Subject: servo for our small RC jets

Hello,

We sell foam RC jets under our own brand and have them built under contract. We need a sub-micro five-wire servo of the 2 g class for the control surfaces, 300,000 a year. The factory price should stay under US$1.60, lead and arm included.

The receiver board closes the position loop. Its five-way header (1.25 mm pitch, 53047 pattern) has two motor ways, then a 3.3 V reference, a position signal and a return. The motor ways give 2.8 to 4.2 V from one lithium cell and at most 0.4 A; the reference gives 1 mA. We need at least 90 mm of free lead.

The servo bay is fixed. The plate has a 17.0 × 8.5 mm cut-out, with a relief 6 mm wide and 0.7 mm deep in one short end for the lead. Screws of 1.4 mm stand 20.3 mm apart on its long centre line. There is 12.5 mm of room below the plate's top face and 13 mm above it, and 27 mm end to end. The arm may sweep a 9 mm radius. Please aim for 2.0 g without the free lead, because the tail is sensitive to weight.

The arm takes a 0.5 mm wire pushrod. One linkage needs 4 mm of stroke each way, the other 6 mm. The receiver commands 90 degrees either side of the middle. In flight the rod carries 1 N, on a low battery too. On a full one the servo should pull 4 N to free a sticking surface. A jammed surface, up to 5.5 N on the rod or 0.036 N m at the output, must not break it. Unloaded, it should turn at 1,000 degrees a second at 4.2 V. Lost motion at the arm should stay under 2 degrees, or the jet hunts.

It flies outdoors at 0 to 40 °C and lands in damp grass, but is not meant for rain.

Regards,
Product manager, RC aircraft

# The design

**From the pushrod back to the motor**

1. **Arm radii.** At 90° the stroke equals the hole's radius. Holes at 4.9 and 6.6 mm give the two strokes with some margin. The outer hole sets the torque:
   - flight: 1 N × 6.6 mm = 6.6 mN m, rated as 7
   - freeing a surface: 4 N × 6.6 mm = 26 mN m
   - jam: 5.5 N × 6.6 mm = 36 mN m

2. **Motor.** At 4.2 V the 0.4 A limit asks for at least 10.5 Ω. A bought 4 × 8 mm coreless motor has 12 Ω, so it stalls at 0.35 A. It gives (0.35 − 0.03) A × 0.63 mN m/A = 0.2 mN m. Turning the train it draws about 0.09 A and runs at 47,000 rpm.

3. **Ratio.** With an assumed efficiency of 0.6, 26 mN m needs at least 26.4 / (0.2 × 0.6) = 220:1. The speed allows at most 47,000 × 6 / 1,000 = 282:1. I take 241:1.

**Fitting 241:1 into 7 mm of width**

4. **Motor upright, parallel to the output.** Lying across, its 8 mm do not fit the 7.0 mm inside the walls. Lying lengthwise it fits, but needs a right-angle mesh whose depth depends on where the motor is glued. Upright, all axes are parallel and every mesh is a plain spur pair.

5. **Five meshes.** They are 8:25, 8:30, 8:20, 8:20 and 7:23. With four, keeping the last at 7:23, the other three need 4.2:1 each. A 33-tooth wheel at module 0.2 is then 7 mm over its tips, which is the whole inside width.

6. **Two pins for four compound gears.** The gears stack alternately on two fixed pins, so the train takes little more plan area than two wheels. The first two meshes sink into the gear deck to save height. The last pinion rises beside the output wheel, under a narrow hump in the cover. Each stack has 0.1 mm of end play.

7. **Teeth grow with torque.** Modules go from 0.15 to 0.25 and faces from 0.45 to 2.8 mm. The last mesh carries 36 mN m / 2.875 mm = 12.5 N in a jam. Estimated tooth stress is then 32 MPa in the polyamide gears, against about 40 when damp, and 45 MPa in the acetal output gear, against 65. This is still to be tested.

8. **Plastic, not brass.** The four compound gears hold about 61 mm³, so brass would add some 0.45 g. Cutting them would also strain the price. Moulded gears win on both counts.

9. **Pin sizes.** In a jam the last pinion's 13 N bends the long pin by about 15.5 N mm, and the force on the wheel below it adds up to 3.5. At 0.7 mm diameter that is about 560 MPa, which hardened stainless steel, with a yield point above 1,000 MPa, carries. The other pin sees smaller forces and is 0.5 mm.

**Keeping pushrod load off the sensor**

10. **Two plain journals on the output gear.** One of 4.2 mm runs in the top cover and one of 2.0 mm in a boss on the deck, about 6 mm lower. In a jam the rod and the teeth together put at most 18 N on the upper one: 18 / (4.2 × 0.8) = 5 MPa. Ball bearings would cut play, but cost money and weight that this price and class do not leave. The journals' plays are 0.03 and 0.02 mm, and for their sake the case is PA12. In PA6 the upper bore would close by some 0.03 mm (0.7%) as it dries, which is all its play. PA12 takes up about a quarter as much water, so there it closes by some 0.01 mm.

11. **Stops.** A lug under the output gear meets buttresses on the deck at about ±95°. That lies outside the commanded ±90° and inside the sensor's ±100°.

**Telling the receiver where the arm is**

12. **Carbon potentiometer, 5 kΩ.** It draws 3.3 V / 5 kΩ = 0.66 mA. A magnetic angle chip would not wear, but typically draws several milliamps from a reference that gives 1 mA, and costs more.

13. **Its own rotor.** The rotor has a 1.6 mm journal just above the wiper. A slender 1.1 mm stem keys it to the output gear and bends by what the bearings are out of line. The track's face lies against ledges in the case, so the thickness of track and board does not change the wiper's pressure.

14. **Passive board.** It backs the track and joins the ribbon to track and motor. All wires are soldered on its underside, away from the rotor.

**Closing a 16.7 × 8.2 mm case**

15. **Three parts.** The middle case has the gear deck in one piece with it. Gears go in from above; motor and sensor go in from below. A two-part case would need a loose deck, whose position error would add to the gear centres. Walls are 0.6 mm.

16. **Three long screws.** They pass through the top cover and middle case and cut their threads in the bottom cover, clamping all three. The third screw stands on the centre line at the far end. With the motor on that line too, only 0.14 mm of plastic would remain between its bore and the screw's hole. Moving the motor 1.42 mm sideways leaves 0.49 mm.

17. **Mounting.** The cover's ears are 0.6 mm thick and 23.9 mm end to end, with 1.8 mm holes for the 1.4 mm screws.

18. **Lead.** The five-core ribbon lies on the floor in a slot that is open upward, so it goes in with its plug already fitted. A tongue on the middle case closes the slot and squeezes the ribbon from 0.85 to 0.68 mm over a ridge, which takes the pull.

**Making 300,000 a year**

- Case parts, pinion and compound gears: injection-moulded PA12. Arm: injection-moulded PA6. Output gear and sensor rotor: injection-moulded acetal. Case walls have draft; gear teeth and bearing bores are straight.
- Teeth and pin centres need micro-moulding within 0.01 mm, bores and journals within 0.005 mm, because the gears have only 0.012 mm of play on their pins.
- Each compound gear has its gates sunk in dimples, so that no stub rubs.
- Wiper: stamped from 0.06 mm phosphor bronze strip. Board: FR4, made in panels.
- Bought: motor, track, ground pins, screws, ribbon, plug and contacts.

**Assembly**

1. Press both pins into the middle case.
2. Stake the wiper to the rotor and put the rotor in from below.
3. Stack and grease gears one to four.
4. Support the rotor's disc and press the output gear onto its key.
5. On the bench, press the pinion onto the motor, join track and board, fit the plug to the ribbon, and solder the ribbon and motor leads.
6. Glue in the motor, then heat-stake track and board.
7. Lay in the ribbon and fit the bottom cover, then the top cover and three screws.
8. Centre the output under power, press on the arm and drive its screw.

For service, the arm and three screws open the gear train; the output gear must be pulled off its key before the other gears come out. Motor and sensor are glued and staked, so a fault there means a new servo.

**Check against the brief**

The change named below for mass is not yet in the model: it still has the screwed case with all its plastic.

- Cut-out: met; the case is 16.7 × 8.2 mm, in 17.0 × 8.5. The tongue stands 0.55 mm out and passes through the 0.7 mm relief.
- Screw spacing: met, 20.3 mm.
- Room: met; 11.0 mm below the plate's face (of 12.5), 11.8 mm above it to the arm screw's head (of 13), 23.9 mm end to end (of 27), 8.1 mm arm sweep (of 9).
- Mass, 2.0 g: missed on estimate. The pieces add up to about 2.2 g without the free lead; with case and gears in PA6 it would be 2.3 g. The three long steel screws are about 0.2 g of that. To lose 0.2 g before release, the case must be welded instead of screwed, which ends access to the gears, and the screws' columns must come out too, for some margin. Still to be worked out are a weld seam for 0.6 mm walls and a way of welding that spares the motor and the sensor. Whether it then still stands a jam has to be tested.
- Strokes and travel: met; 4.9 and 6.6 mm for the 4 and 6 asked, with stops at about ±95°. The arm's 0.6 mm holes take the 0.5 mm wire.
- 1 N on a low battery: met by calculation. At 2.8 V the motor stalls at 0.23 A, which gives about 18.5 mN m, or 2.8 N.
- 4 N on a full battery: to be tested. The assumed efficiency of 0.6 gives 0.2 × 241 × 0.6 = 29 mN m, or 4.4 N, but below 0.55 the servo falls short, and at 40 °C, with about 8% more resistance in the winding, already below 0.59. The ratio must then rise; the speed leaves room up to 282:1.
- Jam at 0.036 N m: to be tested, also at 40 °C, where the polyamide is weaker. There is no clutch, so a crash can still strip a gear.
- Speed: met by calculation, 47,000 × 6 / 241 = 1,170°/s.
- Lost motion under 2°: not met by every servo; at nominal sizes the running plays add up to an estimated 1.8°. With the plays that PA6 needs, 0.06 and 0.04 mm at the output gear's journals and 0.02 mm on the pins, it would be 2.7°. The closer journals take 0.026 mm off at the last mesh, 2.98 mm from the output's axis, which is 0.5°. The pins' share of about 0.9° shrinks by 0.008 / 0.02, which is 0.36°. That leaves 2.7 − 0.5 − 0.36 = 1.84°. With every bore and journal at the loose end of its 0.005 mm, the output gear's journals add 0.01 / 2.98, or 0.19°, and the pins 0.54° × 0.005 / 0.012, or 0.23°: such a servo has about 2.3° and misses. The 0.01 mm on teeth and pin centres comes on top. Plain bearings and free-running plastic gears leave this thin margin, so before release gears, pins and cases must be sorted by size, or a light spring, not yet in the model, must hold the output gear to one side of its play. Whether the mouldings hold these plays, and the servo stays under 2° and stands a jam, has to be tested, and whether the train turns freely, damp and dry, as more friction would eat into the 4 N.
- Currents: the sensor's is met, 0.66 mA of 1 mA. Stalled, the motor takes 0.35 A of the 0.4 A, or 0.38 A at 0 °C, so it must be ordered with at least 11.4 Ω at 20 °C. Reversed at full speed it would briefly draw (4.2 + 3.1) / 12 = 0.6 A, a miss unless the receiver brakes it first. A long stall puts 4.2² / 12 = 1.5 W into the motor, and the receiver must cut it, after a time still to be worked out. The buyer has yet to confirm both.
- Header: met, with a matching five-way plug.
- Free lead: met, about 100 mm against 90.
- Damp grass, 0 to 40 °C: to be tested. There are no seals.
- Price: not costed. Moulded gears, plain bearings, the carbon track and a board without a controller serve it. Tighter plays and a dearer polyamide work against it, so it must be costed with them before release.

design.py (build123d, millimetres) builds the pieces and their assembly, and ends with product, the parts list, where each made piece names the folder of its shop programs. Its other words: bodies: what moves as one, the first standing still; joins: how the copies of a body hold; joints: a tree, each at 0 in the pose drawn; flexible: thin and springy; stops: copies that meet at the end of a range; couples: gears, screws, belts and cables; cables: drawn only; order: each copy with the way it comes from, and how far; show: about six seconds of the product at work; set: formed after fitting; yearly: how many are made in a year; spec: the ratings, loads, sizes and flows of such a product; drives: what moves each axis; tools: tool points with their payload. Part 1 of 2:

FILE: design.py
"""Sub-micro five-wire servo, 2 g class: coreless motor, five spur meshes (241:1) and a built-in potentiometer."""
import math

from build123d import *


# Case
CASE_L, CASE_W, CORNER_R = 16.7, 8.2, 0.6  # drops into a 17 x 8.5 cut-out
WALL = 0.6
DRAFT, TOP_DRAFT = 0.5, 1.0
FIT, LIP_FIT, END_PLAY = 0.05, 0.02, 0.1  # a side on ribs, and on the top cover's lips; along each gear pin
LOW_SEAM, SEAM, DECK, TOP = 4.5, 11.0, 15.3, 18.0
ROOF = TOP - WALL  # ceiling over the output gear
EDGE_R, BASE_R, BLEND_R = 0.15, 0.4, 0.6
BEVEL_L, BEVEL_H, BEVEL_R = 1.1, 0.9, 0.8
EAR_SPAN, EAR_W, EAR_PITCH, EAR_HOLE, EAR_T, EAR_R = 23.9, 8.0, 20.3, 1.8, 0.6, 5.0
OUTPUT = (4.15, 0)
TOWER_R = 4.3
HUMP_W, HUMP_END = 4.6, -2.6
PAD_W, PAD_END, PAD_H, PAD_R, PAD_CLEAR_D = 2.6, -2.2, 0.6, 0.3, 6.6
RING_D, RING_TOP_D, RING_H = 6.1, 5.4, 0.3
SHIELD_OUT, SHIELD_TOP = 0.55, 4.3  # over the lead's exit
LIP_H = 0.6
RIB, INNER_R, LEAD_IN = 0.6, 0.25, 0.15

# Screws
CORNER_SCREW = (7.4, 3.2)
CORNER_SCREWS = [(CORNER_SCREW[0], side * CORNER_SCREW[1]) for side in (-1, 1)]
DECK_SCREW = (-4.9, 0)
SCREW_D, SCREW_PITCH, SCREW_CLEAR, SCREW_PILOT = 1.0, 0.32, 1.1, 0.8
CORNER_SCREW_L, DECK_SCREW_L, THREAD_L, SCREW_BLANK = 15, 13, 3, 0.85
PAN_D, PAN_H, FLAT_HEAD_D, FLAT_HEAD_SUNK = 1.6, 0.6, 2.0, 0.05
NOTCH_Z, NOTCH_R = 17.1, 0.95
COLUMN_R, TOP_COLUMN_R, PILLAR_D = 1.0, 1.2, 2.1
PILOT_FLOOR = 1.2
ARM_SCREW_D, ARM_SCREW_PITCH, ARM_SCREW_L = 1.2, 0.4, 4
ARM_SCREW_CLEAR, ARM_SCREW_PILOT = 1.3, 0.95
FLANGE_D, FLANGE_T, DOME_D, DOME_H = 3.0, 0.3, 2.3, 0.7

# Gear train: greased PA12, with an acetal output gear. Teeth and pin centres are micro-moulded within 0.01, bores and journals within 0.005;
# the sizes hold for conditioned polyamide, and gears and case swell alike
# Five meshes, from the motor to the output. In a hard stall (0.036 N m) the polyamide teeth carry up to 32 MPa of their 40 when damp,
# and the output gear's 45 of its 65; under the rated load a fifth of that. The last pinion takes its thickness from that stronger wheel.
# Contact ratios are 1.2 or more, and stay over 1.05 when a mesh opens by all its play and by 0.02 more.
PRESSURE_ANGLE, TIP_CLEARANCE = 20, 0.15
MODULES = (0.15, 0.15, 0.2, 0.2, 0.25)
PINIONS = ((8, 0.35, 0.95), (8, 0.4, 0.95), (8, 0.4, 0.95), (8, 0.4, 0.95), (7, 0.7, 0.75))  # teeth, shift, addendum
WHEELS = ((25, 0.05, 1.1), (30, -0.05, 1.15), (20, 0.15, 1.05), (20, 0.15, 1.05), (23, -0.2, 1.3))
FACES = (0.45, 0.5, 0.8, 1.8, 2.8)
MOTOR_CENTRES, PIN_CENTRES, LAST_CENTRES = 2.55, 2.92, 3.88  # each 0.02 over the tight mesh
FIRST_LEVEL, WHEEL_GAP = 9.8, 0.25  # 0.15 of the gap is left when a stack uses its end play
LEVELS = [FIRST_LEVEL + WHEEL_GAP * k + sum(FACES[:k]) for k in range(4)]  # undersides of gears 1 to 4, on pins B, A, B, A
GEAR_TOPS = [LEVELS[2], LEVELS[3], LEVELS[3] + FACES[3], ROOF - 2 * END_PLAY]
THRUST_H, HUB_WALL = 0.1, 0.21  # the lower gear of each stack carries the upper one on a hub
PIN_A_D, PIN_A_L, PIN_A_FOOT = 0.7, 9.5, 8.7  # its top bears on 0.8 of the cover, with 22 MPa in a hard stall
PIN_B_D, PIN_B_L, PIN_B_FOOT = 0.5, 7, 8.0  # on 0.7, with 11 MPa
PIN_PLAY, PIN_PRESS, PIN_CHAMFER, PIN_LEAD_IN = 0.012, 0.01, 0.04, 0.06  # both ends lie in blind holes: pressed into the middle case, a push fit in the top cover
PIN_BOSS_D, GEAR_SEAT_D = 1.7, 1.15
WELL_Z, WELL_ROOM, PINION_WELL_D = FIRST_LEVEL - 2 * THRUST_H, 0.12, 3.8  # the first two meshes are sunk in the deck
GATE_R, GATE_ANGLES, GATE_D, DIMPLE_D, DIMPLE_H = 1.35, (0, 120, 240), 0.3, 0.5, 0.15  # each gate's stub lies in a dimple

# Motor: 0408 coreless
MOTOR = (-2.2, -1.42)  # off the centre line, clear of the deck screw
MOTOR_D, MOTOR_L, MOTOR_FACE, MOTOR_GRIP = 4.0, 8.0, 9.0, 2.5
MOTOR_SHAFT_D, MOTOR_SHAFT_OUT, MOTOR_NOSE_D, MOTOR_NOSE_H, MOTOR_CAP_SUNK = 0.5, 1.35, 1.6, 0.1, 0.3
KNURL_D, KNURL_ROOT_D, KNURL_TEETH, KNURL_L = 0.54, 0.44, 8, 1.0
MOTOR_BORE, MOTOR_ROOM_D, MOTOR_WINDOW_D = 4.02, 4.25, 2.7
PINION_L, PINION_COLLAR_D, PINION_COLLAR_H, PINION_BORE = 1.15, 1.65, 0.45, 0.48  # the collar leaves room for its gate's stub in the window
LEAD_D, LEAD_SPREAD = 0.35, 0.45

PIN_A_Y = -0.25  # off the centre line, which leaves pin B's wheels clear of the deck screw
PIN_A = (OUTPUT[0] - math.sqrt(LAST_CENTRES ** 2 - PIN_A_Y ** 2), PIN_A_Y)
A_TO_MOTOR = Vector(MOTOR) - Vector(PIN_A)
B_SWING = math.degrees(math.acos((A_TO_MOTOR.length ** 2 + PIN_CENTRES ** 2 - MOTOR_CENTRES ** 2) / (2 * A_TO_MOTOR.length * PIN_CENTRES)))
PIN_B = tuple(Vector(PIN_A) + A_TO_MOTOR.normalized().rotate(Axis.Z, -B_SWING) * PIN_CENTRES)[:2]
PINS = [(PIN_B, PIN_B_D, PIN_B_FOOT, PIN_B_L), (PIN_A, PIN_A_D, PIN_A_FOOT, PIN_A_L)]  # of gears 1 and 3, and of gears 2 and 4
WELL_DS = [module * (count + 2 * (shift + addendum)) + 2 * WELL_ROOM for module, (count, shift, addendum) in zip(MODULES, WHEELS[:2])]

# Output and arm
POSE = -3
TRAVEL = 95  # to each stop: past the commanded 90, and inside the track's 100
OUTPUT_FOOT, THRUST_D = GEAR_TOPS[3] - FACES[4], 5.0
JOURNAL_D, JOURNAL_PLAY = 4.2, 0.03
# The output gear's second journal runs in the deck's boss, so that no tooth or pushrod load passes through the sensor
BOSS_D, BOSS_TOP, OUTPUT_FLOAT = 3.0, 12.3, 0.08
STUB_D, STUB_PLAY, STUB_FOOT, NECK_D = 2.0, 0.02, 11.25, 2.8
CORING_OUT, CORING_SPAN, CORING_DEPTH = 1.95, 270, 1.5
SPLINE_D, SPLINE_ROOT_D, SPLINE_TEETH, SPLINE_PRESS = 3.0, 2.6, 20, 0.03
LUG_IN, LUG_OUT, LUG_ANGLE, STOP_R = 1.65, 2.7, 48, 3.3
LUG_GATE = ((LUG_IN + LUG_OUT) / 2, 0)
STOP_SPAN = 360 - 2 * TRAVEL - LUG_ANGLE + 1.3  # with what the draft takes off the two faces
ARM_FOOT, ARM_TOP, HUB_D, BLADE_W, BLADE_T, ARM_REACH = 18.8, 21.8, 5.5, 3.2, 1.0, 8.1
ARM_WEB = 0.8
PIP_D, PIP_OUT, ARM_EDGE_R = 1.2, 0.2, 0.2
ROD_HOLE, ROD_RADII = 0.6, (4.9, 6.6)  # for 0.5 pushrod wire

# Potentiometer
SHAFT_D, SHAFT_PLAY, SHAFT_FOOT, SHAFT_TOP = 1.6, 0.03, 9.6, 11.05  # the rotor's own journal, just above the wiper
KEY_D, KEY_FLAT, KEY_L, KEY_PRESS, STEM_ROOM_D = 1.1, 0.35, 1.5, 0.02, 1.3  # its slender stem takes up what the bearings are out of line
BOARD_Z, BOARD_T, BOARD_X0, BOARD_PLAY = 6.7, 0.8, 0.35, 0.1
TRACK_T, CARBON_T, TRACK_SPAN = 0.3, 0.02, 200
COLLECTOR_R, RESISTOR_R, CARBON_W, SILVER_W, SILVER_SPAN = 1.45, 2.3, 0.6, 0.4, 310
LEDGE_Z = BOARD_Z + BOARD_T + TRACK_T  # the track's face lies on four ledges, so that no laminate's thickness changes the wiper's preload
# Two pegs centre and clock the track. They and a rib on the end wall are heat staked over the board.
PEG_X, PEG_Y, PEG_D, PEG_PLAY, LEDGE_W = 1.3, 2.45, 0.8, 0.02, 1.2
PEGS, END_RIB = [(PEG_X, -PEG_Y), (PEG_X, PEG_Y)], (7.55, 0)
STAKE_D, STAKE_H, BOARD_HOLE, BOARD_NOTCH = 1.5, 0.25, 0.9, 1.0
TERMINAL_PITCH, TERMINAL_D, TERMINAL_HOLE, TERMINAL_OUT, RIVET_D, RIVET_H = 1.1, 0.4, 0.5, 0.4, 0.7, 0.08
TERMINALS = [(PEG_X, k * TERMINAL_PITCH) for k in (-1, 0, 1)]  # low end, collector, high end
DISC_D, DISC_Z, DISC_T, COLLAR_D = 5.8, 8.6, 0.8, 2.4
DISC_FLAT = 2.3  # from the axis: the gate lies on this flat, so that its stub stays inside the disc's circle
STUDS, STUD_D, STUD_HEAD_D, STUD_HEAD_H = [(-0.85, -2.2), (0.85, -2.2)], 0.6, 1.1, 0.3
WIPER_T, WIPER_BEND_R, WIPER_HOLE, WIPER_TURN = 0.06, 0.3, 0.65, -32
WIPER_EDGE, WIPER_BACK = -1.65, [(-1.45, -2.5), (-0.8, -2.8), (0.8, -2.8), (1.6, -2.4), (2.1, -1.95)]
FINGERS, FINGER_ROOT_W, FINGER_TIP_W = (0.95, WIPER_BACK[-1][0]), 0.7, 0.3  # their straight outer edges; they taper from the inner ones
FINGER_ROOT, FINGER_SLOPE, FINGER_TIP = -1.55, 15, 0.3
FINGER_DROP = DISC_Z - WIPER_T - LEDGE_Z - CARBON_T
FINGER_L = (FINGER_DROP - (2 * WIPER_BEND_R + WIPER_T) * (1 - math.cos(math.radians(FINGER_SLOPE)))) / math.sin(math.radians(FINGER_SLOPE))
# Every wire is lap soldered to a pad on the board's underside, away from the rotor
PAD_PITCH, CORE_PAD_X, LEAD_PAD_X = 0.9, 5.5, 2.75
CORE_PADS = [(CORE_PAD_X, (k - 2) * PAD_PITCH) for k in range(5)]  # black, red, white, yellow, brown
LEAD_PADS = [(LEAD_PAD_X, y) for _, y in CORE_PADS[:2]]

# Lead and plug: 1.25 mm pitch, mates with a PicoBlade 53047 five-way header
CORE_D = 0.85
SLOT_W = 5 * CORE_D + FIT
GRIP_L, GRIP_H = 0.45, 0.17  # a ridge under the shield squeezes the ribbon by a fifth
PLUG_PITCH, PLUG_L, PLUG_W, PLUG_LOW, PLUG_HIGH = 1.25, 4.0, 6.8, 0.5, 2.65
PLUG_FLANGE_W, PLUG_FLANGE_T, PLUG_H = 7.5, 0.6, 3.2
LANCE_L, LANCE_W, WINDOW_L = 2.4, 1.05, 0.95
CONTACT_W, CONTACT_H, CONTACT_Z, CONTACT_X = 0.75, 1.4, 1.6, (0.4, 3.4)
PLUG_YAW, PLUG_ROLL, PLUG_AT = -31, 7, (15.55, -14.85)
PLUG_PLACE = Pos(*PLUG_AT, PLUG_FLANGE_W / 2 * math.sin(math.radians(PLUG_ROLL))) * Rot(Z=PLUG_YAW) * Rot(X=PLUG_ROLL)
PLUG_WAYS = [(k - 2) * PLUG_PITCH for k in range(5)]

IN_X, IN_Y = CASE_L / 2 - WALL, CASE_W / 2 - WALL
FLOOR = SEAM - WALL  # underside of the gear deck
UP = (Align.CENTER, Align.CENTER, Align.MIN)
DOWN = (Align.CENTER, Align.CENTER, Align.MAX)


def polar(r, degrees):
    return (r * math.cos(math.radians(degrees)), r * math.sin(math.radians(degrees)))


def bearing(a, b):
    return math.degrees(math.atan2(b[1] - a[1], b[0] - a[0]))


def outline(inset=0):
    with BuildSketch() as s:
        RectangleRounded(CASE_L - 2 * inset, CASE_W - 2 * inset, max(CORNER_R - inset, WALL / 2 + FIT))
    return s.sketch


def circles(d, *places):
    with BuildSketch() as s:
        with Locations(*places):
            Circle(d / 2)
    return s.sketch


def bars(x0, x1, y0, y1, both=False):
    """A rectangle; with both, also its twin across the centre line."""
    with BuildSketch() as s:
        with Locations(*[((x0 + x1) / 2, side * (y0 + y1) / 2) for side in ((1, -1) if both else (1,))]):
            Rectangle(x1 - x0, y1 - y0)
    return s.sketch


def tongue(end, width):
    """A strip on the centre line from its round end to the output axis."""
    with BuildSketch() as s:
        with BuildLine():
            Polyline((end + width / 2, -width / 2), (OUTPUT[0], -width / 2), (OUTPUT[0], width / 2), (end + width / 2, width / 2))
            ThreePointArc((end + width / 2, width / 2), (end, 0), (end + width / 2, -width / 2))
        make_face()
    return s.sketch


def end_rib(width):
    """A strip on the centre line from its round end at the board's edge into the end wall."""
    with BuildSketch() as s:
        add(circles(width, END_RIB))
        add(bars(END_RIB[0], CASE_L / 2, -width / 2, width / 2))
        add(outline(WALL / 2), mode=Mode.INTERSECT)
    return s.sketch


def corners(r, inset):
    """The two corners at the lead end, reaching r past the screws, and ending inset from the outside."""
    with BuildSketch() as s:
        add(bars(CORNER_SCREW[0] - r, CASE_L / 2 - inset, CORNER_SCREW[1] - r, CASE_W / 2 - inset, both=True))
        fillet(s.vertices().group_by(Axis.X)[0].sort_by_distance((0, 0, 0))[:2], r)
    return s.sketch


def sector(r0, r1, middle, span, at=(0, 0)):
    a, b = middle - span / 2, middle + span / 2
    with BuildSketch() as s:
        with BuildLine():
            ThreePointArc(polar(r1, a), polar(r1, middle), polar(r1, b))
            Line(polar(r1, b), polar(r0, b))
            ThreePointArc(polar(r0, b), polar(r0, middle), polar(r0, a))
            Line(polar(r0, a), polar(r1, a))
        make_face()
    return s.sketch.moved(Location(at))


def teeth(module, count, shift, addendum, mating_addendum):
    """Involute spur teeth with round roots; a tooth points along +x."""
    alpha = math.radians(PRESSURE_ANGLE)
    pitch_r = module * count / 2
    base, tip = pitch_r * math.cos(alpha), pitch_r + module * (addendum + shift)
    root = tip - module * (addendum + mating_addendum + TIP_CLEARANCE)
    foot = max(base, root + module / 2)

    def half(r):
        roll = math.acos(base / r)
        return math.degrees((math.pi / 2 + 2 * shift * math.tan(alpha)) / count + math.tan(alpha) - alpha - math.tan(roll) + roll)

    flank, step = [foot + (tip - foot) * part for part in (0, 0.1, 0.3, 0.6, 1)], 360 / count
    with BuildSketch() as s:
        with BuildLine():
            for a in (k * step for k in range(count)):
                Spline(*[polar(r, a - half(r)) for r in flank])
                Line(polar(tip, a - half(tip)), polar(tip, a + half(tip)))
                Spline(*[polar(r, a + half(r)) for r in flank[::-1]])
                ThreePointArc(polar(foot, a + half(foot)), polar(root, a + step / 2), polar(foot, a + step - half(foot)))
        make_face()
    return s.sketch


def pinion_teeth(mesh):
    return teeth(MODULES[mesh], *PINIONS[mesh], WHEELS[mesh][2])


def wheel_teeth(mesh):
    return teeth(MODULES[mesh], *WHEELS[mesh], PINIONS[mesh][2])


def serrations(tip_d, root_d, count):
    with BuildSketch() as s:
        flanks = ((root_d, -0.4), (tip_d, -0.1), (tip_d, 0.1), (root_d, 0.4))
        Polygon(*[polar(d / 2, (k + part) * 360 / count) for k in range(count) for d, part in flanks], align=None)
    return s.sketch


def key_section(d, flat):
    with BuildSketch() as s:
        Circle(d / 2)
        add(bars(-d, -flat, -d, d), mode=Mode.SUBTRACT)
    return s.sketch


def straight(sketch, z0, z1, mode=Mode.ADD):
    """Extrudes a sketch from z0 to z1."""
    extrude(sketch.moved(Location((0, 0, z0))), z1 - z0, dir=(0, 0, 1), mode=mode)


def drafted(sketch, z0, z1, mode=Mode.ADD, angle=DRAFT):
    """Extrudes a sketch from z0 to z1, narrowing toward z1 by the draft."""
    for face in sketch.faces():
        with BuildPart() as prism:
            straight(face, z0, z1)
            sides = [f for f in prism.faces() if abs(f.normal_at().Z) < 0.5]
            draft(sides, Plane((0, 0, z0), z_dir=(0, 0, z1 - z0)), angle)
        add(prism.part, mode=mode)


def lead_in(d, z, way, *places, size=0.1):
    """Chamfers the mouths of holes that open at z toward way (1 up, -1 down)."""
    with Locations(*[Location((*p, z - way * (size + 0.05)), (90 - 90 * way, 0, 0)) for p in places]):
        Cone(d / 2 - 0.05, d / 2 + size, size + 0.05, align=UP, mode=Mode.SUBTRACT)


def edges_at(body, z):
    return body.edges().filter_by_position(Axis.Z, z - 0.01, z + 0.01)


def top_skin(inset=0, top=TOP):
    """The stepped body of the top cover: low deck, tower over the output gear and hump over the last pinion."""
    with BuildSketch() as raised:
        add(circles(2 * (TOWER_R - inset), OUTPUT))
        add(tongue(HUMP_END + inset, HUMP_W - 2 * inset))
        fillet(raised.vertices().filter_by_position(Axis.X, OUTPUT[0] - TOWER_R, OUTPUT[0] - TOWER_R / 2).group_by(Axis.X)[-1], BLEND_R)
    with BuildPart() as steps:
        straight(bars(-CASE_L, CASE_L, -CASE_W, CASE_W), SEAM, DECK - inset)
        drafted(raised.sketch, DECK - inset, top, angle=TOP_DRAFT)
        straight(bars(OUTPUT[0], CASE_L, -CASE_W, CASE_W), DECK - inset, top)
    with BuildPart() as skin:
        drafted(outline(inset), SEAM, top, angle=TOP_DRAFT)
        add(steps.part, mode=Mode.INTERSECT)
        with BuildSketch(Plane.XZ):
            with Locations((-CASE_L / 2 + inset * 0.6, DECK - inset * 0.8)):
                Polygon((-BEVEL_L, -2 * BEVEL_H), (2 * BEVEL_L, BEVEL_H), (-BEVEL_L, BEVEL_H), align=None)
        extrude(amount=CASE_W, both=True, mode=Mode.SUBTRACT)
    return skin.part


def deck_edges(body, inset=0):
    """The two long edges of the low deck."""
    return edges_at(body, DECK - inset).filter_by(Axis.X).sort_by(Edge.length)[-2:]


def make_top_cover():
    with BuildPart() as crown:
        drafted(tongue(PAD_END, PAD_W), TOP, TOP + PAD_H)
        drafted(circles(PAD_CLEAR_D, OUTPUT), TOP + PAD_H, TOP, Mode.SUBTRACT)
        fillet(crown.edges().group_by(Axis.Z)[-1], PAD_R)
        with Locations((*OUTPUT, TOP)):
            Cone(RING_D / 2, RING_TOP_D / 2, RING_H, align=UP)
        fillet(edges_at(crown, TOP + RING_H).sort_by(Edge.length)[-1], BASE_R)
    with BuildSketch() as ears:
        with Locations((EAR_SPAN / 2 - EAR_R, 0), (EAR_R - EAR_SPAN / 2, 0)):
            Circle(EAR_R)
        Rectangle(CASE_L, CASE_W)
        Rectangle(EAR_SPAN + 1, EAR_W, mode=Mode.INTERSECT)
    with BuildPart() as room:
        add(top_skin(WALL, ROOF))
        fillet(room.edges().group_by(Axis.Z)[-1], INNER_R)
        fillet(deck_edges(room, WALL), INNER_R)
        drafted(corners(TOP_COLUMN_R, -1), TOP, SEAM - 1, Mode.SUBTRACT)
        drafted(circles(PILLAR_D, DECK_SCREW), DECK, LEVELS[3] + WHEEL_GAP, Mode.SUBTRACT)
        # the pillar's lower part is open toward the wheels on pin B
        drafted(sector(SCREW_D / 4, PILLAR_D / 2 - FIT, bearing(PIN_B, DECK_SCREW), 180, DECK_SCREW), DECK, SEAM - 1, Mode.SUBTRACT)
        for (pin, *_), top, ceiling in zip(PINS, GEAR_TOPS[2:], (DECK - WALL / 2, ROOF)):
            drafted(circles(GEAR_SEAT_D, pin), ceiling, top + END_PLAY, Mode.SUBTRACT)
    with BuildPart() as cover:
        add(top_skin())
        fillet(cover.edges().group_by(Axis.Z)[-1], EDGE_R)
        fillet(edges_at(cover, DECK).filter_by(Axis.Y).sort_by(Axis.X)[0], BEVEL_R)
        fillet(deck_edges(cover), EDGE_R)
        add(crown.part)
        fillet(edges_at(cover, TOP).filter_by(lambda e: abs(e.length - math.pi * RING_D) < FIT), BASE_R)
        drafted(ears.sketch, SEAM, SEAM + EAR_T)
        fillet(edges_at(cover, SEAM + EAR_T).filter_by(Axis.Y), EDGE_R)
        drafted(corners(NOTCH_R, -1), TOP + FIT, NOTCH_Z, Mode.SUBTRACT)
        add(room.part, mode=Mode.SUBTRACT)
        straight(circles(EAR_HOLE, (-EAR_PITCH / 2, 0), (EAR_PITCH / 2, 0)), SEAM, SEAM + EAR_T, Mode.SUBTRACT)
        straight(circles(JOURNAL_D + JOURNAL_PLAY, OUTPUT), ROOF, TOP + RING_H, Mode.SUBTRACT)
        lead_in(JOURNAL_D + JOURNAL_PLAY, ROOF, -1, OUTPUT)
        straight(circles(SCREW_CLEAR, *CORNER_SCREWS, DECK_SCREW), SEAM, NOTCH_Z, Mode.SUBTRACT)
        lead_in(SCREW_CLEAR, DECK - FLAT_HEAD_SUNK, 1, DECK_SCREW, size=(FLAT_HEAD_D + 2 * FIT - SCREW_CLEAR) / 2)
        straight(circles(FLAT_HEAD_D + 2 * FIT, DECK_SCREW), DECK - FLAT_HEAD_SUNK, DECK, Mode.SUBTRACT)
        for (pin, d, foot, length), top in zip(PINS, GEAR_TOPS[2:]):
            straight(circles(d, pin), top + END_PLAY, foot + length + FIT, Mode.SUBTRACT)
            lead_in(d, top + END_PLAY, -1, pin, size=PIN_LEAD_IN)
    return cover.part


def make_middle_case(staked=True):
    sleeve_foot = MOTOR_FACE - MOTOR_GRIP
    lip_x, lip_y, column_y = IN_X - LIP_FIT, IN_Y - LIP_FIT, CORNER_SCREW[1] - COLUMN_R
    with BuildSketch() as shield:
        add(bars(IN_X, CASE_L / 2 + SHIELD_OUT, -SLOT_W / 2 + FIT, SLOT_W / 2 - FIT))
        fillet(shield.vertices().group_by(Axis.X)[-1], BASE_R)
    with BuildSketch() as sleeve:
        add(circles(MOTOR_D + 2 * WALL, MOTOR))
        add(outline(WALL / 2), mode=Mode.INTERSECT)
        add(bars(BOARD_X0 - BOARD_PLAY, IN_X, -IN_Y, IN_Y), mode=Mode.SUBTRACT)
    with BuildSketch() as under_well:
        add(circles(WELL_DS[0] + 2 * WALL, PIN_B))
        add(outline(WALL / 2), mode=Mode.INTERSECT)
    with BuildSketch() as well:
        add(circles(WELL_DS[0], PIN_B))
        add(circles(PINION_WELL_D, MOTOR))
        with Locations((Vector(PIN_B) + Vector(DECK_SCREW)) / 2):  # open to the deck screw's hole
            Rectangle(math.dist(PIN_B, DECK_SCREW), SCREW_BLANK, rotation=bearing(PIN_B, DECK_SCREW))
    with BuildSketch() as ledges:
        add(circles(LEDGE_W, *PEGS))
        add(bars(PEG_X - LEDGE_W / 2, PEG_X + LEDGE_W / 2, PEG_Y, IN_Y + WALL / 2, both=True))
        add(bars(IN_X - RIB, IN_X + WALL / 2, column_y - RIB, column_y + RIB, both=True))
    with BuildSketch() as stops:
        add(circles(BOSS_D, OUTPUT))
        add(sector(SHAFT_D / 2, STOP_R, 180, STOP_SPAN, OUTPUT))
    with BuildPart() as case:
        drafted(outline(), LOW_SEAM, SEAM)
        drafted(outline(WALL), LOW_SEAM, FLOOR, Mode.SUBTRACT)
        fillet(edges_at(case, FLOOR), INNER_R)
        # the shield closes the bottom cover's slot and presses the ribbon onto its ridge
        drafted(bars(IN_X, CASE_L / 2, -SLOT_W / 2 + FIT, SLOT_W / 2 - FIT), LOW_SEAM, SHIELD_TOP)
        drafted(shield.sketch, SHIELD_TOP, WALL + CORE_D)
        # under the deck: screw columns, motor sleeve, floors of the wells, and bosses for the pins and the rotor
        drafted(corners(COLUMN_R, WALL / 2), FLOOR, LOW_SEAM)
        drafted(circles(PILLAR_D, DECK_SCREW), FLOOR, LOW_SEAM)
        drafted(bars(-IN_X - WALL / 2, DECK_SCREW[0], -RIB / 2, RIB / 2), FLOOR, LOW_SEAM + 2 * LIP_H)
        drafted(sleeve.sketch, FLOOR, sleeve_foot)
        drafted(under_well.sketch, FLOOR, WELL_Z - WALL)
        drafted(bars(MOTOR[0], OUTPUT[0] - BOSS_D / 4, -IN_Y - WALL / 2, IN_Y + WALL / 2), FLOOR, SHAFT_FOOT + THRUST_H)
        drafted(circles(BOSS_D, OUTPUT), FLOOR, SHAFT_FOOT)
        for pin, _, foot, _ in PINS:
            drafted(circles(PIN_BOSS_D, pin), FLOOR, foot - WALL)
        straight(circles(MOTOR_BORE, MOTOR), sleeve_foot, MOTOR_FACE, Mode.SUBTRACT)
        drafted(circles(MOTOR_ROOM_D, MOTOR), LOW_SEAM, sleeve_foot, Mode.SUBTRACT)
        lead_in(MOTOR_BORE, sleeve_foot, -1, MOTOR, size=FIT)
        straight(circles(MOTOR_WINDOW_D, MOTOR), MOTOR_FACE, SEAM, Mode.SUBTRACT)
        # the track's ledges, and the pegs and rib that hold it and the board
        drafted(ledges.sketch, FLOOR, LEDGE_Z)
        peg_end = BOARD_Z if staked else BOARD_Z - STAKE_H * (STAKE_D / PEG_D) ** 2
        straight(circles(PEG_D, *PEGS), peg_end, LEDGE_Z)
        straight(end_rib(PEG_D), peg_end, FLOOR)
        if staked:
            straight(circles(STAKE_D, *PEGS), BOARD_Z - STAKE_H, BOARD_Z)
            straight(end_rib(STAKE_D), BOARD_Z - STAKE_H, BOARD_Z)
        else:
            chamfer(edges_at(case, peg_end).filter_by_position(Axis.X, BOARD_X0, OUTPUT[0]), LEAD_IN)
        # on the deck: lips for the top cover, the output's boss with both stops, the wells and the gear seats
        drafted(bars(-lip_x, -lip_x + RIB, -lip_y + RIB, lip_y - RIB), SEAM, SEAM + LIP_H)
        drafted(bars(lip_x - RIB, lip_x, -IN_Y / 3, IN_Y / 3), SEAM, SEAM + LIP_H)
        for x0, x1 in ((-lip_x + 2 * RIB, DECK_SCREW[0]), (OUTPUT[0] - RIB / 2, OUTPUT[0] + 2 * RIB)):
            drafted(bars(x0, x1, lip_y - RIB, lip_y, both=True), SEAM, SEAM + LIP_H)
        chamfer(case.edges().group_by(Axis.Z)[-1], LEAD_IN)
        bare_deck = edges_at(case, SEAM)
        drafted(stops.sketch, SEAM, BOSS_TOP)
        fillet(edges_at(case, SEAM) - bare_deck, EDGE_R)
        drafted(well.sketch, SEAM, WELL_Z, Mode.SUBTRACT)
        drafted(circles(WELL_DS[1] + FIT / 2, PIN_A), BOSS_TOP, LEVELS[1] - 2 * THRUST_H, Mode.SUBTRACT)
        for (pin, d, foot, _), seat in zip(PINS, LEVELS):
            straight(circles(d + 2 * HUB_WALL, pin), seat - 2 * THRUST_H, seat)
            straight(circles(d - PIN_PRESS, pin), foot, seat, Mode.SUBTRACT)
            lead_in(d - PIN_PRESS, seat, 1, pin, size=PIN_LEAD_IN)
        straight(circles(STUB_D + STUB_PLAY, OUTPUT), SHAFT_TOP, BOSS_TOP, Mode.SUBTRACT)
        lead_in(STUB_D + STUB_PLAY, BOSS_TOP, 1, OUTPUT, size=FIT)
        straight(circles(SHAFT_D + SHAFT_PLAY, OUTPUT), SHAFT_FOOT, SHAFT_TOP, Mode.SUBTRACT)
        lead_in(SHAFT_D + SHAFT_PLAY, SHAFT_FOOT, -1, OUTPUT)
        straight(circles(SCREW_CLEAR, *CORNER_SCREWS, DECK_SCREW), LOW_SEAM, SEAM, Mode.SUBTRACT)
        lead_in(SCREW_CLEAR, SEAM, 1, *CORNER_SCREWS, DECK_SCREW, size=FIT)
    return case.part


def make_bottom_cover():
    rest_top = MOTOR_FACE - MOTOR_L - END_PLAY
    with BuildPart() as envelope:  # what stands above the seam must enter the middle case
        straight(bars(-CASE_L, CASE_L, -CASE_W, CASE_W), 0, LOW_SEAM)
        drafted(outline(WALL + FIT), LOW_SEAM, SEAM)
        drafted(corners(COLUMN_R + FIT, -1), SEAM, LOW_SEAM, Mode.SUBTRACT)
    with BuildPart() as cover:
        drafted(outline(), LOW_SEAM, 0)
        fillet(cover.edges().group_by(Axis.Z)[0], BASE_R)
        drafted(outline(WALL), LOW_SEAM, WALL, Mode.SUBTRACT)
        fillet(edges_at(cover, WALL), INNER_R)
        # screw bosses
        drafted(corners(COLUMN_R, WALL / 2), WALL, LOW_SEAM)
        drafted(circles(PILLAR_D, DECK_SCREW), WALL, LOW_SEAM)
        # locating ribs, and a rest under the motor's rim
        drafted(bars(-IN_X - WALL / 2, -IN_X + RIB + 2 * FIT, IN_Y - 2.5 * RIB, IN_Y - 1.5 * RIB, both=True), WALL, LOW_SEAM + LIP_H)
        for x in (DECK_SCREW[0] - 2 * RIB, OUTPUT[0]):
            drafted(bars(x, x + RIB, IN_Y - RIB - 2 * FIT, IN_Y + WALL / 2, both=True), WALL, LOW_SEAM + LIP_H)
        drafted(bars(MOTOR[0] - RIB / 2, MOTOR[0] + RIB / 2, -IN_Y - WALL / 2, -IN_Y + RIB), WALL, rest_top)
        add(envelope.part, mode=Mode.INTERSECT)
        chamfer(edges_at(cover, LOW_SEAM + LIP_H), 2 * FIT)
        drafted(circles(MOTOR_ROOM_D, MOTOR), LOW_SEAM, rest_top, Mode.SUBTRACT)
        drafted(bars(IN_X - WALL, CASE_L, -(SLOT_W + FIT) / 2, (SLOT_W + FIT) / 2), LOW_SEAM, WALL, Mode.SUBTRACT)
        straight(bars(IN_X, IN_X + GRIP_L, -SLOT_W / 2 - FIT, SLOT_W / 2 + FIT), WALL, WALL + GRIP_H)
        fillet(edges_at(cover, WALL + GRIP_H).filter_by(Axis.Y), 2 * FIT)
        straight(circles(SCREW_PILOT, *CORNER_SCREWS, DECK_SCREW), PILOT_FLOOR, LOW_SEAM, Mode.SUBTRACT)
        lead_in(SCREW_PILOT, LOW_SEAM, 1, *CORNER_SCREWS, DECK_SCREW)
    return cover.part


def make_motor_pinion():
    with BuildPart() as pinion:
        Cylinder(PINION_COLLAR_D / 2, PINION_COLLAR_H, align=UP)
        straight(pinion_teeth(0), PINION_COLLAR_H, PINION_L)
        straight(circles(PINION_BORE, (0, 0)), 0, PINION_L, Mode.SUBTRACT)
        lead_in(PINION_BORE, 0, -1, (0, 0), size=PIN_LEAD_IN)
    return pinion.part


def dimples(z, *places):
    """Sinks the gates into a face that looks down."""
    with Locations(*[(*place, z) for place in places]):
        Cone(DIMPLE_D / 2, DIMPLE_D / 2 - FIT / 2, DIMPLE_H, align=UP, mode=Mode.SUBTRACT)


def compound_gear(k):
    height, pin_d = GEAR_TOPS[k] - LEVELS[k], PINS[k % 2][1]
    with BuildPart() as gear:
        straight(wheel_teeth(k), 0, FACES[k])
        straight(pinion_teeth(k + 1), FACES[k], height - THRUST_H * (k < 2))
        if k < 2:
            straight(circles(pin_d + 2 * HUB_WALL, (0, 0)), height - THRUST_H, height)
        straight(circles(pin_d + PIN_PLAY, (0, 0)), 0, height, Mode.SUBTRACT)
        lead_in(pin_d + PIN_PLAY, 0, -1, (0, 0), size=PIN_LEAD_IN)
        dimples(0, *[polar(GATE_R, angle) for angle in GATE_ANGLES])
    return gear.part


def make_first_gear():
    return compound_gear(0)


def make_second_gear():
    return compound_gear(1)


def make_third_gear():
    return compound_gear(2)


def make_fourth_gear():
    return compound_gear(3)


def make_output_gear():
    teeth_top, spline_foot, spline_top = OUTPUT_FOOT + FACES[4], ARM_FOOT - END_PLAY, ARM_TOP - ARM_WEB
    shoulder = BOSS_TOP + OUTPUT_FLOAT
    with BuildPart() as spline:
        straight(circles(SPLINE_D + FIT, (0, 0)), spline_foot, spline_top)
        chamfer(spline.edges().group_by(Axis.Z)[-1], 2 * LEAD_IN)
        straight(serrations(SPLINE_D, SPLINE_ROOT_D, SPLINE_TEETH), spline_foot, spline_top, Mode.INTERSECT)
    with BuildPart() as lug:  # it hangs past the boss to meet the stops close to the deck
        drafted(sector(STUB_D / 2, LUG_OUT, 0, LUG_ANGLE), OUTPUT_FOOT, STUB_FOOT)
        drafted(circles(2 * LUG_IN, (0, 0)), STUB_FOOT, shoulder, Mode.SUBTRACT)
        dimples(STUB_FOOT, LUG_GATE)
    with BuildPart() as gear:
        straight(circles(JOURNAL_D, (0, 0)), teeth_top, spline_foot)
        chamfer(gear.edges().group_by(Axis.Z)[-1], LEAD_IN)
        add(spline.part)
        # teeth, thrust collar, lower journal and its neck, stop lug, coring, keyed socket and the screw's pilot
        straight(wheel_teeth(4), OUTPUT_FOOT, teeth_top)
        straight(circles(THRUST_D, (0, 0)), teeth_top, teeth_top + THRUST_H)
        straight(circles(STUB_D, (0, 0)), STUB_FOOT, shoulder)
        chamfer(gear.edges().group_by(Axis.Z)[0], FIT)
        straight(circles(NECK_D, (0, 0)), shoulder, OUTPUT_FOOT)
        add(lug.part)
        drafted(sector(NECK_D / 2, CORING_OUT, 180, CORING_SPAN), OUTPUT_FOOT, OUTPUT_FOOT + CORING_DEPTH, Mode.SUBTRACT)
        fillet(edges_at(gear, OUTPUT_FOOT + CORING_DEPTH), EDGE_R)
        drafted(circles(STEM_ROOM_D, (0, 0)), STUB_FOOT, OUTPUT_FOOT, Mode.SUBTRACT)
        straight(key_section(KEY_D - KEY_PRESS, KEY_FLAT - KEY_PRESS / 2), OUTPUT_FOOT, OUTPUT_FOOT + KEY_L, Mode.SUBTRACT)
        straight(circles(ARM_SCREW_PILOT, (0, 0)), ARM_TOP - ARM_SCREW_L - WALL, spline_top, Mode.SUBTRACT)
        lead_in(ARM_SCREW_PILOT, spline_top, 1, (0, 0), size=LEAD_IN)
    return gear.part


def make_arm():
    blade_z = ARM_TOP - BLADE_T
    with BuildSketch() as plan:
        Circle(HUB_D / 2)
        with Locations(((BLADE_W / 2 - ARM_REACH) / 2, 0)):
            SlotCenterToCenter(ARM_REACH - BLADE_W / 2, BLADE_W)
        with Locations((HUB_D / 2 + PIP_OUT - PIP_D / 2, 0)):
            Circle(PIP_D / 2)
        fillet([v for v in plan.vertices() if abs(math.hypot(v.X, v.Y) - HUB_D / 2) < 0.01 and abs(v.Y) > FIT], BLEND_R)
    with BuildPart() as arm:
        straight(plan.sketch, blade_z, ARM_TOP)
        fillet(arm.edges().group_by(Axis.Z)[-1], ARM_EDGE_R)
        drafted(circles(HUB_D, (0, 0)), blade_z, ARM_FOOT)
        fillet(arm.edges().group_by(Axis.Z)[0], ARM_EDGE_R)
        straight(serrations(SPLINE_D - SPLINE_PRESS, SPLINE_ROOT_D - SPLINE_PRESS, SPLINE_TEETH), ARM_FOOT, ARM_TOP - ARM_WEB, Mode.SUBTRACT)
        lead_in(SPLINE_ROOT_D, ARM_FOOT, -1, (0, 0), size=2 * LEAD_IN)
        straight(circles(ARM_SCREW_CLEAR, (0, 0)), ARM_FOOT, ARM_TOP, Mode.SUBTRACT)
        straight(circles(ROD_HOLE, *[(-r, 0) for r in ROD_RADII]), blade_z, ARM_TOP, Mode.SUBTRACT)
    return arm.part


def make_sensor_rotor(staked=True):
    """The potentiometer's shaft and disc; its two studs are staked over the wiper."""
    studs = [Vector(place).rotate(Axis.Z, WIPER_TURN) for place in STUDS]
    under_wiper = DISC_Z - WIPER_T
    with BuildPart() as rotor:
        straight(circles(DISC_D, (0, 0)), DISC_Z, DISC_Z + DISC_T)
        straight(bars(-DISC_D, DISC_D, DISC_FLAT, DISC_D), DISC_Z, DISC_Z + DISC_T, Mode.SUBTRACT)
        straight(circles(COLLAR_D, (0, 0)), DISC_Z + DISC_T, SHAFT_FOOT)
        straight(circles(SHAFT_D, (0, 0)), SHAFT_FOOT, SHAFT_TOP)
        chamfer(rotor.edges().group_by(Axis.Z)[-1], FIT)
        straight(circles(KEY_D, (0, 0)), SHAFT_TOP, OUTPUT_FOOT - LEAD_IN)
        straight(key_section(KEY_D, KEY_FLAT), OUTPUT_FOOT - LEAD_IN, OUTPUT_FOOT + KEY_L)
        chamfer(rotor.edges().group_by(Axis.Z)[-1], LEAD_IN)
        if staked:
            straight(circles(STUD_D, *studs), under_wiper, DISC_Z)
            straight(circles(STUD_HEAD_D, *studs), under_wiper - STUD_HEAD_H, under_wiper)
        else:
            straight(circles(STUD_D, *studs), under_wiper - STUD_HEAD_H * (STUD_HEAD_D / STUD_D) ** 2, DISC_Z)
    return rotor.part


def make_wiper():
    """A plate with two spring fingers that bridge the resistive arc and the collector; its top lies on z = 0."""
    with BuildPart() as wiper:
        with BuildSketch(Plane.YZ):
            with BuildLine():
                root = Line((WIPER_EDGE, 0), (FINGER_ROOT, 0))
                knee = JernArc(root @ 1, root % 1, WIPER_BEND_R + WIPER_T, -FINGER_SLOPE)
                leg = PolarLine(knee @ 1, FINGER_L, -FINGER_SLOPE)
                toe = JernArc(leg @ 1, leg % 1, WIPER_BEND_R, 2 * FINGER_SLOPE)
                tip = PolarLine(toe @ 1, FINGER_TIP, FINGER_SLOPE)
                offset(amount=WIPER_T, side=Side.RIGHT)
            make_face()
        extrude(amount=FINGERS[1])
        end = (tip @ 1).X + WIPER_T
        with BuildSketch():
            for x in FINGERS:
                Polygon((x - FINGER_ROOT_W, WIPER_EDGE), (x, WIPER_EDGE), (x, end), (x - FINGER_TIP_W, end), align=None)
        extrude(amount=-2 * FINGER_DROP, mode=Mode.INTERSECT)
        with BuildSketch():
            Polygon((WIPER_BACK[0][0], WIPER_EDGE), *WIPER_BACK, (FINGERS[1], WIPER_EDGE), align=None)
            add(circles(WIPER_HOLE, *STUDS), mode=Mode.SUBTRACT)
        extrude(amount=-WIPER_T)
    return wiper.part


def board_plan(peg_hole):
    """The outline that the board and the track's wafer share."""
    with BuildSketch() as s:
        add(bars(BOARD_X0, IN_X - BOARD_PLAY, BOARD_PLAY - IN_Y, IN_Y - BOARD_PLAY))
        add(corners(COLUMN_R + BOARD_PLAY, 0), mode=Mode.SUBTRACT)
        fillet(s.vertices().group_by(Axis.X)[0], BASE_R)
        add(end_rib(BOARD_NOTCH), mode=Mode.SUBTRACT)
        add(circles(peg_hole, *PEGS), mode=Mode.SUBTRACT)
    return s.sketch


def make_sensor_board():
    with BuildPart() as board:
        straight(board_plan(BOARD_HOLE), 0, BOARD_T)
        straight(circles(TERMINAL_HOLE, *TERMINALS), 0, BOARD_T, Mode.SUBTRACT)
    return board.part


def make_track_element():
    """A punched wafer with a printed collector and a carbon arc with silvered ends. Silver leads run to three riveted pins, which are soldered under the board."""
    with BuildSketch() as ink:
        add(circles(2 * COLLECTOR_R + CARBON_W, OUTPUT))
        add(circles(2 * COLLECTOR_R - CARBON_W, OUTPUT), mode=Mode.SUBTRACT)
        add(sector(RESISTOR_R - CARBON_W / 2, RESISTOR_R + CARBON_W / 2, 0, SILVER_SPAN, OUTPUT))
        for (x, y), r in zip(TERMINALS, (RESISTOR_R, COLLECTOR_R, RESISTOR_R)):
            add(bars(x, OUTPUT[0] - math.sqrt(r ** 2 - y ** 2), y - SILVER_W / 2, y + SILVER_W / 2))
    with BuildPart() as track:
        straight(board_plan(PEG_D + PEG_PLAY), 0, TRACK_T)
        straight(ink.sketch, TRACK_T, TRACK_T + CARBON_T)
        straight(circles(RIVET_D, *TERMINALS), TRACK_T, TRACK_T + RIVET_H)
        straight(circles(TERMINAL_D, *TERMINALS), -BOARD_T - TERMINAL_OUT, 0)
        chamfer(track.edges().group_by(Axis.Z)[0], 2 * FIT)
    return track.part


def make_motor_can():
    with BuildPart() as can:
        Cylinder(MOTOR_D / 2, MOTOR_L, align=DOWN)
        fillet(can.edges().group_by(Axis.Z)[-1], 0.25)
        Cylinder(MOTOR_NOSE_D / 2, MOTOR_NOSE_H, align=UP)
        straight(circles(MOTOR_D - 0.6, (0, 0)), -MOTOR_L, MOTOR_CAP_SUNK - MOTOR_L, Mode.SUBTRACT)
        straight(circles(MOTOR_SHAFT_D + PIN_PLAY, (0, 0)), 1.5 - MOTOR_L, MOTOR_NOSE_H, Mode.SUBTRACT)
    return can.part


def make_motor_shaft():
    with BuildPart() as shaft:
        straight(circles(MOTOR_SHAFT_D, (0, 0)), 1.5 - MOTOR_L, MOTOR_SHAFT_OUT - KNURL_L)
        straight(serrations(KNURL_D, KNURL_ROOT_D, KNURL_TEETH), MOTOR_SHAFT_OUT - KNURL_L, MOTOR_SHAFT_OUT)
    return shaft.part


def gear_pin(d, length):
    with BuildPart() as pin:
        Cylinder(d / 2, length, align=UP)
        chamfer(pin.edges().filter_by(GeomType.CIRCLE), PIN_CHAMFER)
    return pin.part


def make_long_gear_pin():
    return gear_pin(PIN_A_D, PIN_A_L)


def make_short_gear_pin():
    return gear_pin(PIN_B_D, PIN_B_L)


def shank(d, length, threaded):
    """A pointed shank; above its rolled thread it keeps the blank's diameter."""
    if threaded < length:
        straight(circles(SCREW_BLANK, (0, 0)), threaded - length, 0)
    straight(circles(d, (0, 0)), d / 4 - length, threaded - length)
    with Locations((0, 0, -length)):
        Cone(d / 3, d / 2, d / 4, align=UP)


def cross_recess(top, across, deep):
    with BuildPart() as recess:
        with Locations((0, 0, top)):
            Box(across, across / 4.5, deep, align=DOWN)
            Box(across / 4.5, across, deep, align=DOWN)
            Box(across / 2.4, across / 2.4, deep, rotation=(0, 0, 45), align=DOWN)
            Cone(across / 7, across / 2, deep, align=DOWN, mode=Mode.INTERSECT)
    add(recess.part, mode=Mode.SUBTRACT)


def make_corner_screw():
    with BuildPart() as screw:
        Cylinder(PAN_D / 2, PAN_H, align=UP)
        fillet(screw.edges().group_by(Axis.Z)[-1], 0.3)
        shank(SCREW_D, CORNER_SCREW_L, THREAD_L)
        cross_recess(PAN_H, 1.2, 0.5)
    return screw.part


def make_deck_screw():
    with BuildPart() as screw:
        Cone(SCREW_BLANK / 2, FLAT_HEAD_D / 2, (FLAT_HEAD_D - SCREW_BLANK) / 2, align=DOWN)
        shank(SCREW_D, DECK_SCREW_L, THREAD_L)
        cross_recess(0, 1.7, 0.5)
    return screw.part


def make_arm_screw():
    with BuildPart() as screw:
        Cylinder(FLANGE_D / 2, FLANGE_T, align=UP)
        fillet(screw.edges().group_by(Axis.Z)[-1], 0.15)
        straight(circles(DOME_D, (0, 0)), FLANGE_T, FLANGE_T + DOME_H)
        fillet(screw.edges().group_by(Axis.Z)[-1], 0.6)
        shank(ARM_SCREW_D, ARM_SCREW_L, ARM_SCREW_L)
        cross_recess(FLANGE_T + DOME_H, 1.9, 0.8)
    return screw.part


def make_plug_housing():
    """The wires enter at x = 0, the header's pins at the far end."""
    with BuildPart() as plug:
        straight(bars(0, PLUG_L, -PLUG_W / 2, PLUG_W / 2), PLUG_LOW, PLUG_HIGH)
        chamfer(plug.faces().sort_by(Axis.X)[-1].edges(), 0.12)
        straight(bars(0, PLUG_FLANGE_T, -PLUG_FLANGE_W / 2, PLUG_FLANGE_W / 2), 0, PLUG_H)
        fillet(plug.edges().filter_by(Axis.X).group_by(Edge.length)[0].filter_by(lambda e: abs(e.center().Y) > PLUG_W / 2), EDGE_R)
        straight(bars(0, PLUG_L - WINDOW_L, 0, PLUG_W / 2 + 0.15, both=True), CONTACT_Z - 0.1, CONTACT_Z + 0.4)
        for y in PLUG_WAYS:
            straight(bars(0, LANCE_L, y - LANCE_W / 2, y + LANCE_W / 2), PLUG_HIGH, PLUG_H)
        fillet(edges_at(plug, PLUG_H).filter_by(Axis.Y).group_by(Axis.X)[-1], ARM_EDGE_R)
        straight(bars(0, LANCE_L, PLUG_WAYS[0], PLUG_WAYS[-1]), PLUG_HIGH, PLUG_H - 0.25)
        for y in PLUG_WAYS:
            straight(bars(0, CONTACT_X[1], y - CORE_D / 2 - 0.02, y + CORE_D / 2 + 0.02), CONTACT_Z - CONTACT_H / 2, CONTACT_Z + CONTACT_H / 2, Mode.SUBTRACT)
            straight(bars(LANCE_L, LANCE_L + WINDOW_L, y - 0.3, y + 0.3), CONTACT_Z, PLUG_H, Mode.SUBTRACT)
            straight(bars(CONTACT_X[1], PLUG_L, y - 0.2, y + 0.2), CONTACT_Z - 0.5, CONTACT_Z + 0.3, Mode.SUBTRACT)
    return plug.part


def make_plug_contact():
    """A crimp barrel and the box that grips the header's pin."""
    with BuildPart() as contact:
        straight(bars(*CONTACT_X, -CONTACT_W / 2, CONTACT_W / 2), -CONTACT_H / 2, CONTACT_H / 4)
        straight(bars(LANCE_L, CONTACT_X[1], -CONTACT_W / 2, CONTACT_W / 2), 0, CONTACT_H / 2)
        straight(bars(LANCE_L, CONTACT_X[1], -0.16, 0.16), -CONTACT_H / 2 + 0.15, CONTACT_H / 2, Mode.SUBTRACT)
    return contact.part


def in_mesh(mesh, wheel, turn, pinion):
    """The turn of a pinion that puts its gap on the tooth of its wheel."""
    way = bearing(wheel, pinion)
    return way + 180 - (0.5 - (way - turn) * WHEELS[mesh][0] / 360) * 360 / PINIONS[mesh][0]


TURN_4 = in_mesh(4, OUTPUT, POSE, PIN_A)
TURN_3 = in_mesh(3, PIN_A, TURN_4, PIN_B)
TURN_2 = in_mesh(2, PIN_B, TURN_3, PIN_A)
TURN_1 = in_mesh(1, PIN_A, TURN_2, PIN_B)
TURN_MOTOR = in_mesh(0, PIN_B, TURN_1, MOTOR)

# The lead as it lies: the places of its two edge cores, black and brown, from the exit round the case
RIBBON = [
    ((11.4, -1.9, 0.6), (11.2, 1.5, 1.1)),
    ((14.2, -1.5, 0.5), (13.8, 1.5, 2.1)),
    ((19.6, 0.4, 0.8), (19.2, 2.8, 3.2)),
    ((25.4, 1.1, 1.0), (25.3, 1.5, 4.4)),
    ((28.9, 2.7, 0.7), (29.2, 3.1, 4.1)),
    ((30.2, 5.7, 0.6), (30.4, 6.1, 4.0)),
    ((28.5, 8.6, 0.7), (28.7, 8.8, 4.1)),
    ((25.3, 10.0, 0.9), (25.4, 10.0, 4.3)),
    ((21.0, 10.1, 1.2), (21.0, 9.9, 4.6)),
    ((16.5, 9.8, 1.5), (16.5, 9.6, 4.9)),
    ((8.8, 9.2, 1.7), (8.8, 9.3, 5.1)),
    ((-4.7, 7.1, 0.7), (-4.8, 7.3, 4.1)),
    ((-7.7, 5.5, 0.7), (-7.6, 5.8, 4.1)),
    ((-8.9, 3.1, 1.0), (-8.8, 3.5, 4.4)),
    ((-9.2, 0.1, 1.7), (-9.0, 0.8, 5.0)),
    ((-9.5, -2.9, 2.3), (-9.3, -2.0, 5.6)),
    ((-8.8, -5.1, 2.5), (-8.7, -4.0, 5.7)),
    ((-6.9, -6.8, 2.5), (-6.7, -5.6, 5.7)),
    ((-4.2, -7.5, 2.1), (-3.6, -6.1, 5.2)),
    ((-0.2, -8.5, 1.1), (1.0, -6.3, 3.5)),
]
# There the cores part, and black crosses over red: colour, way in the plug, places on the way
CORES = [
    ("#1e1e1e", 1, [(3.9, -10.9, 1.4), (8.1, -12.2, 2.1), (11.7, -13.7, 2.7)]),
    ("#b02a24", 0, [(4.1, -9.5, 0.6), (8.1, -11.9, 1.0), (11.6, -14.4, 2.3)]),
    ("white", 2, [(4.4, -9.0, 1.3), (8.3, -10.7, 1.5), (12.2, -12.6, 2.2)]),
    ("#c8a800", 3, [(4.6, -8.4, 1.9), (8.6, -10.0, 2.0), (12.7, -11.8, 2.6)]),
    ("#43302a", 4, [(4.8, -7.7, 2.4), (8.9, -9.2, 2.3), (13.2, -10.9, 2.5)]),
]
CORE_RISE, LEAD_BEND = 30, 1.2  # the angle at which the cores leave their pads; the radius of the motor's leads


def core_path(k):
    """From its pad in a loop down to the floor, out under the shield, along the ribbon and into the plug."""
    _, way, tail = CORES[k]
    (x, y), exit_y, z = CORE_PADS[k], (k - 2) * CORE_D, WALL + CORE_D / 2
    entry = PLUG_PLACE * Pos(0, PLUG_WAYS[way], CONTACT_Z)
    crimp = entry * Pos(CONTACT_X[0], 0, 0)
    ahead = (crimp.position - entry.position).normalized()
    outlet = Vector(CASE_L / 2 + SHIELD_OUT, exit_y, z)
    free = [outlet, *[Vector(a) + (Vector(b) - Vector(a)) * k / 4 for a, b in RIBBON], *map(Vector, tail), entry.position]
    cos, sin = polar(1, CORE_RISE)
    bend = (BOARD_Z - z) / (1 + cos)
    path = [((x, y, BOARD_Z), (-cos, 0, -sin)), ((x + bend * (sin - 1), (y + exit_y) / 2, z + bend), (0, 0, -1)),
            ((x + bend * sin, exit_y, z), (1, 0, 0)), (outlet, (1, 0, 0))]
    for a, p, b in zip(free, free[1:], free[2:]):
        path.append((p, ((p - a) / (p - a).length ** 2 + (b - p) / (b - p).length ** 2).normalized()))
    return [["case", list(p), list(d)] for p, d in path + [(entry.position, ahead), (crimp.position, ahead)]]


def lead_path(k):
    """From the motor's cap, under its rim along the floor, and in a slack bow up to its pad."""
    (x, y), start_y, cap = LEAD_PADS[k], MOTOR[1] + (2 * k - 1) * LEAD_SPREAD, MOTOR_FACE - MOTOR_L + MOTOR_CAP_SUNK
    z = (WALL + MOTOR_FACE - MOTOR_L) / 2
    path = [((MOTOR[0], start_y, cap), (1, 0, -1)), ((MOTOR[0] + LEAD_BEND, start_y, z), (1, 0, 0)), ((x - LEAD_BEND, y, z), (1, 0, 0)),
            ((x, y, z + LEAD_BEND), (0, 0, 1)), ((x - LEAD_BEND * 0.7, y, BOARD_Z - 1.5 * LEAD_BEND), (0, 0, 1)), ((x, y, BOARD_Z), (1, 0, 1))]
    return [["case", list(p), list(d)] for p, d in path]


if __name__ == "__main__":
    output = Pos(*OUTPUT) * Rot(Z=POSE)
    corner_screw, contact = make_corner_screw(), make_plug_contact()
    assembly = Compound(children=[
        Pos() * make_middle_case(),  # Middle case-1
        Pos() * make_top_cover(),  # Top cover-1
        Pos() * make_bottom_cover(),  # Bottom cover-1
        Pos(*PIN_A, PIN_A_FOOT) * make_long_gear_pin(),  # Long gear pin-1
        Pos(*PIN_B, PIN_B_FOOT) * make_short_gear_pin(),  # Short gear pin-1
        Pos(*MOTOR, MOTOR_FACE) * make_motor_can(),  # Motor can-1
        Pos(*MOTOR, MOTOR_FACE) * make_motor_shaft(),  # Motor shaft-1
        Pos(*MOTOR, MOTOR_FACE + MOTOR_SHAFT_OUT - PINION_L) * Rot(Z=TURN_MOTOR) * make_motor_pinion(),  # Motor pinion-1
        Pos(*PIN_B, LEVELS[0]) * Rot(Z=TURN_1) * make_first_gear(),  # First gear-1
        Pos(*PIN_A, LEVELS[1]) * Rot(Z=TURN_2) * make_second_gear(),  # Second gear-1
        Pos(*PIN_B, LEVELS[2]) * Rot(Z=TURN_3) * make_third_gear(),  # Third gear-1
        Pos(*PIN_A, LEVELS[3]) * Rot(Z=TURN_4) * make_fourth_gear(),  # Fourth gear-1
        output * make_output_gear(),  # Output gear-1
        output * make_arm(),  # Arm-1
        output * Pos(Z=ARM_TOP) * Rot(Z=30) * make_arm_screw(),  # Arm screw-1
        output * make_sensor_rotor(),  # Sensor rotor-1
        output * Pos(Z=DISC_Z) * Rot(Z=WIPER_TURN) * make_wiper(),  # Wiper-1
        Pos(Z=BOARD_Z) * make_sensor_board(),  # Sensor board-1
        Pos(Z=BOARD_Z + BOARD_T) * make_track_element(),  # Track element-1
        *[Pos(*place, NOTCH_Z) * Rot(Z=20) * corner_screw for place in CORNER_SCREWS],  # Corner screw
        Pos(*DECK_SCREW, DECK - FLAT_HEAD_SUNK - FIT) * Rot(Z=10) * make_deck_screw(),  # Deck screw-1
        PLUG_PLACE * make_plug_housing(),  # Plug housing-1
        *[PLUG_PLACE * Pos(0, y, CONTACT_Z) * contact for y in PLUG_WAYS],  # Plug contact
    ])

MOTOR_UNIT = "coreless motor 4 x 8, knurled shaft 0.5, 2.8 to 4.2 V, 12 ohm, 0.63 mN m/A; at 4.2 V 58000 rpm and 0.03 A free, 0.35 A and 0.2 mN m stalled"
PLUG_UNIT = "plug 1.25 mm pitch, 5-way, 1 A, 51021 pattern, with crimp sockets"
CONTACTS = [f"Plug contact-{k + 1}" for k in range(5)]
Z_AXIS = [0, 0, 1]
FROM_BELOW = [0, 0, -1]
RATIOS = [-wheel[0] / pinion[0] for pinion, wheel in zip(PINIONS, WHEELS)]
ROD_POINT = list(Vector(*OUTPUT, ARM_TOP) - Vector(polar(ROD_RADII[1], POSE)))


def moulded(folder, material, finish):
    return {"folder": folder, "material": material, "finish": finish}


def tapping(name, finish, d, pitch, start, length):
    return {"bought": name, "material": "steel", "finish": finish, "threads": [{"male": True, "d": d, "pitch": -pitch, "from": [0, 0, -start], "to": [0, 0, -length]}]}


def spindle(name, place, z):
    return {"name": name, "type": "hinge", "on": "case", "moves": name, "at": [*place, z], "axis": Z_AXIS}


product = {
    "name": "Sub-micro five-wire servo, 2 g",
    "yearly": 300000,
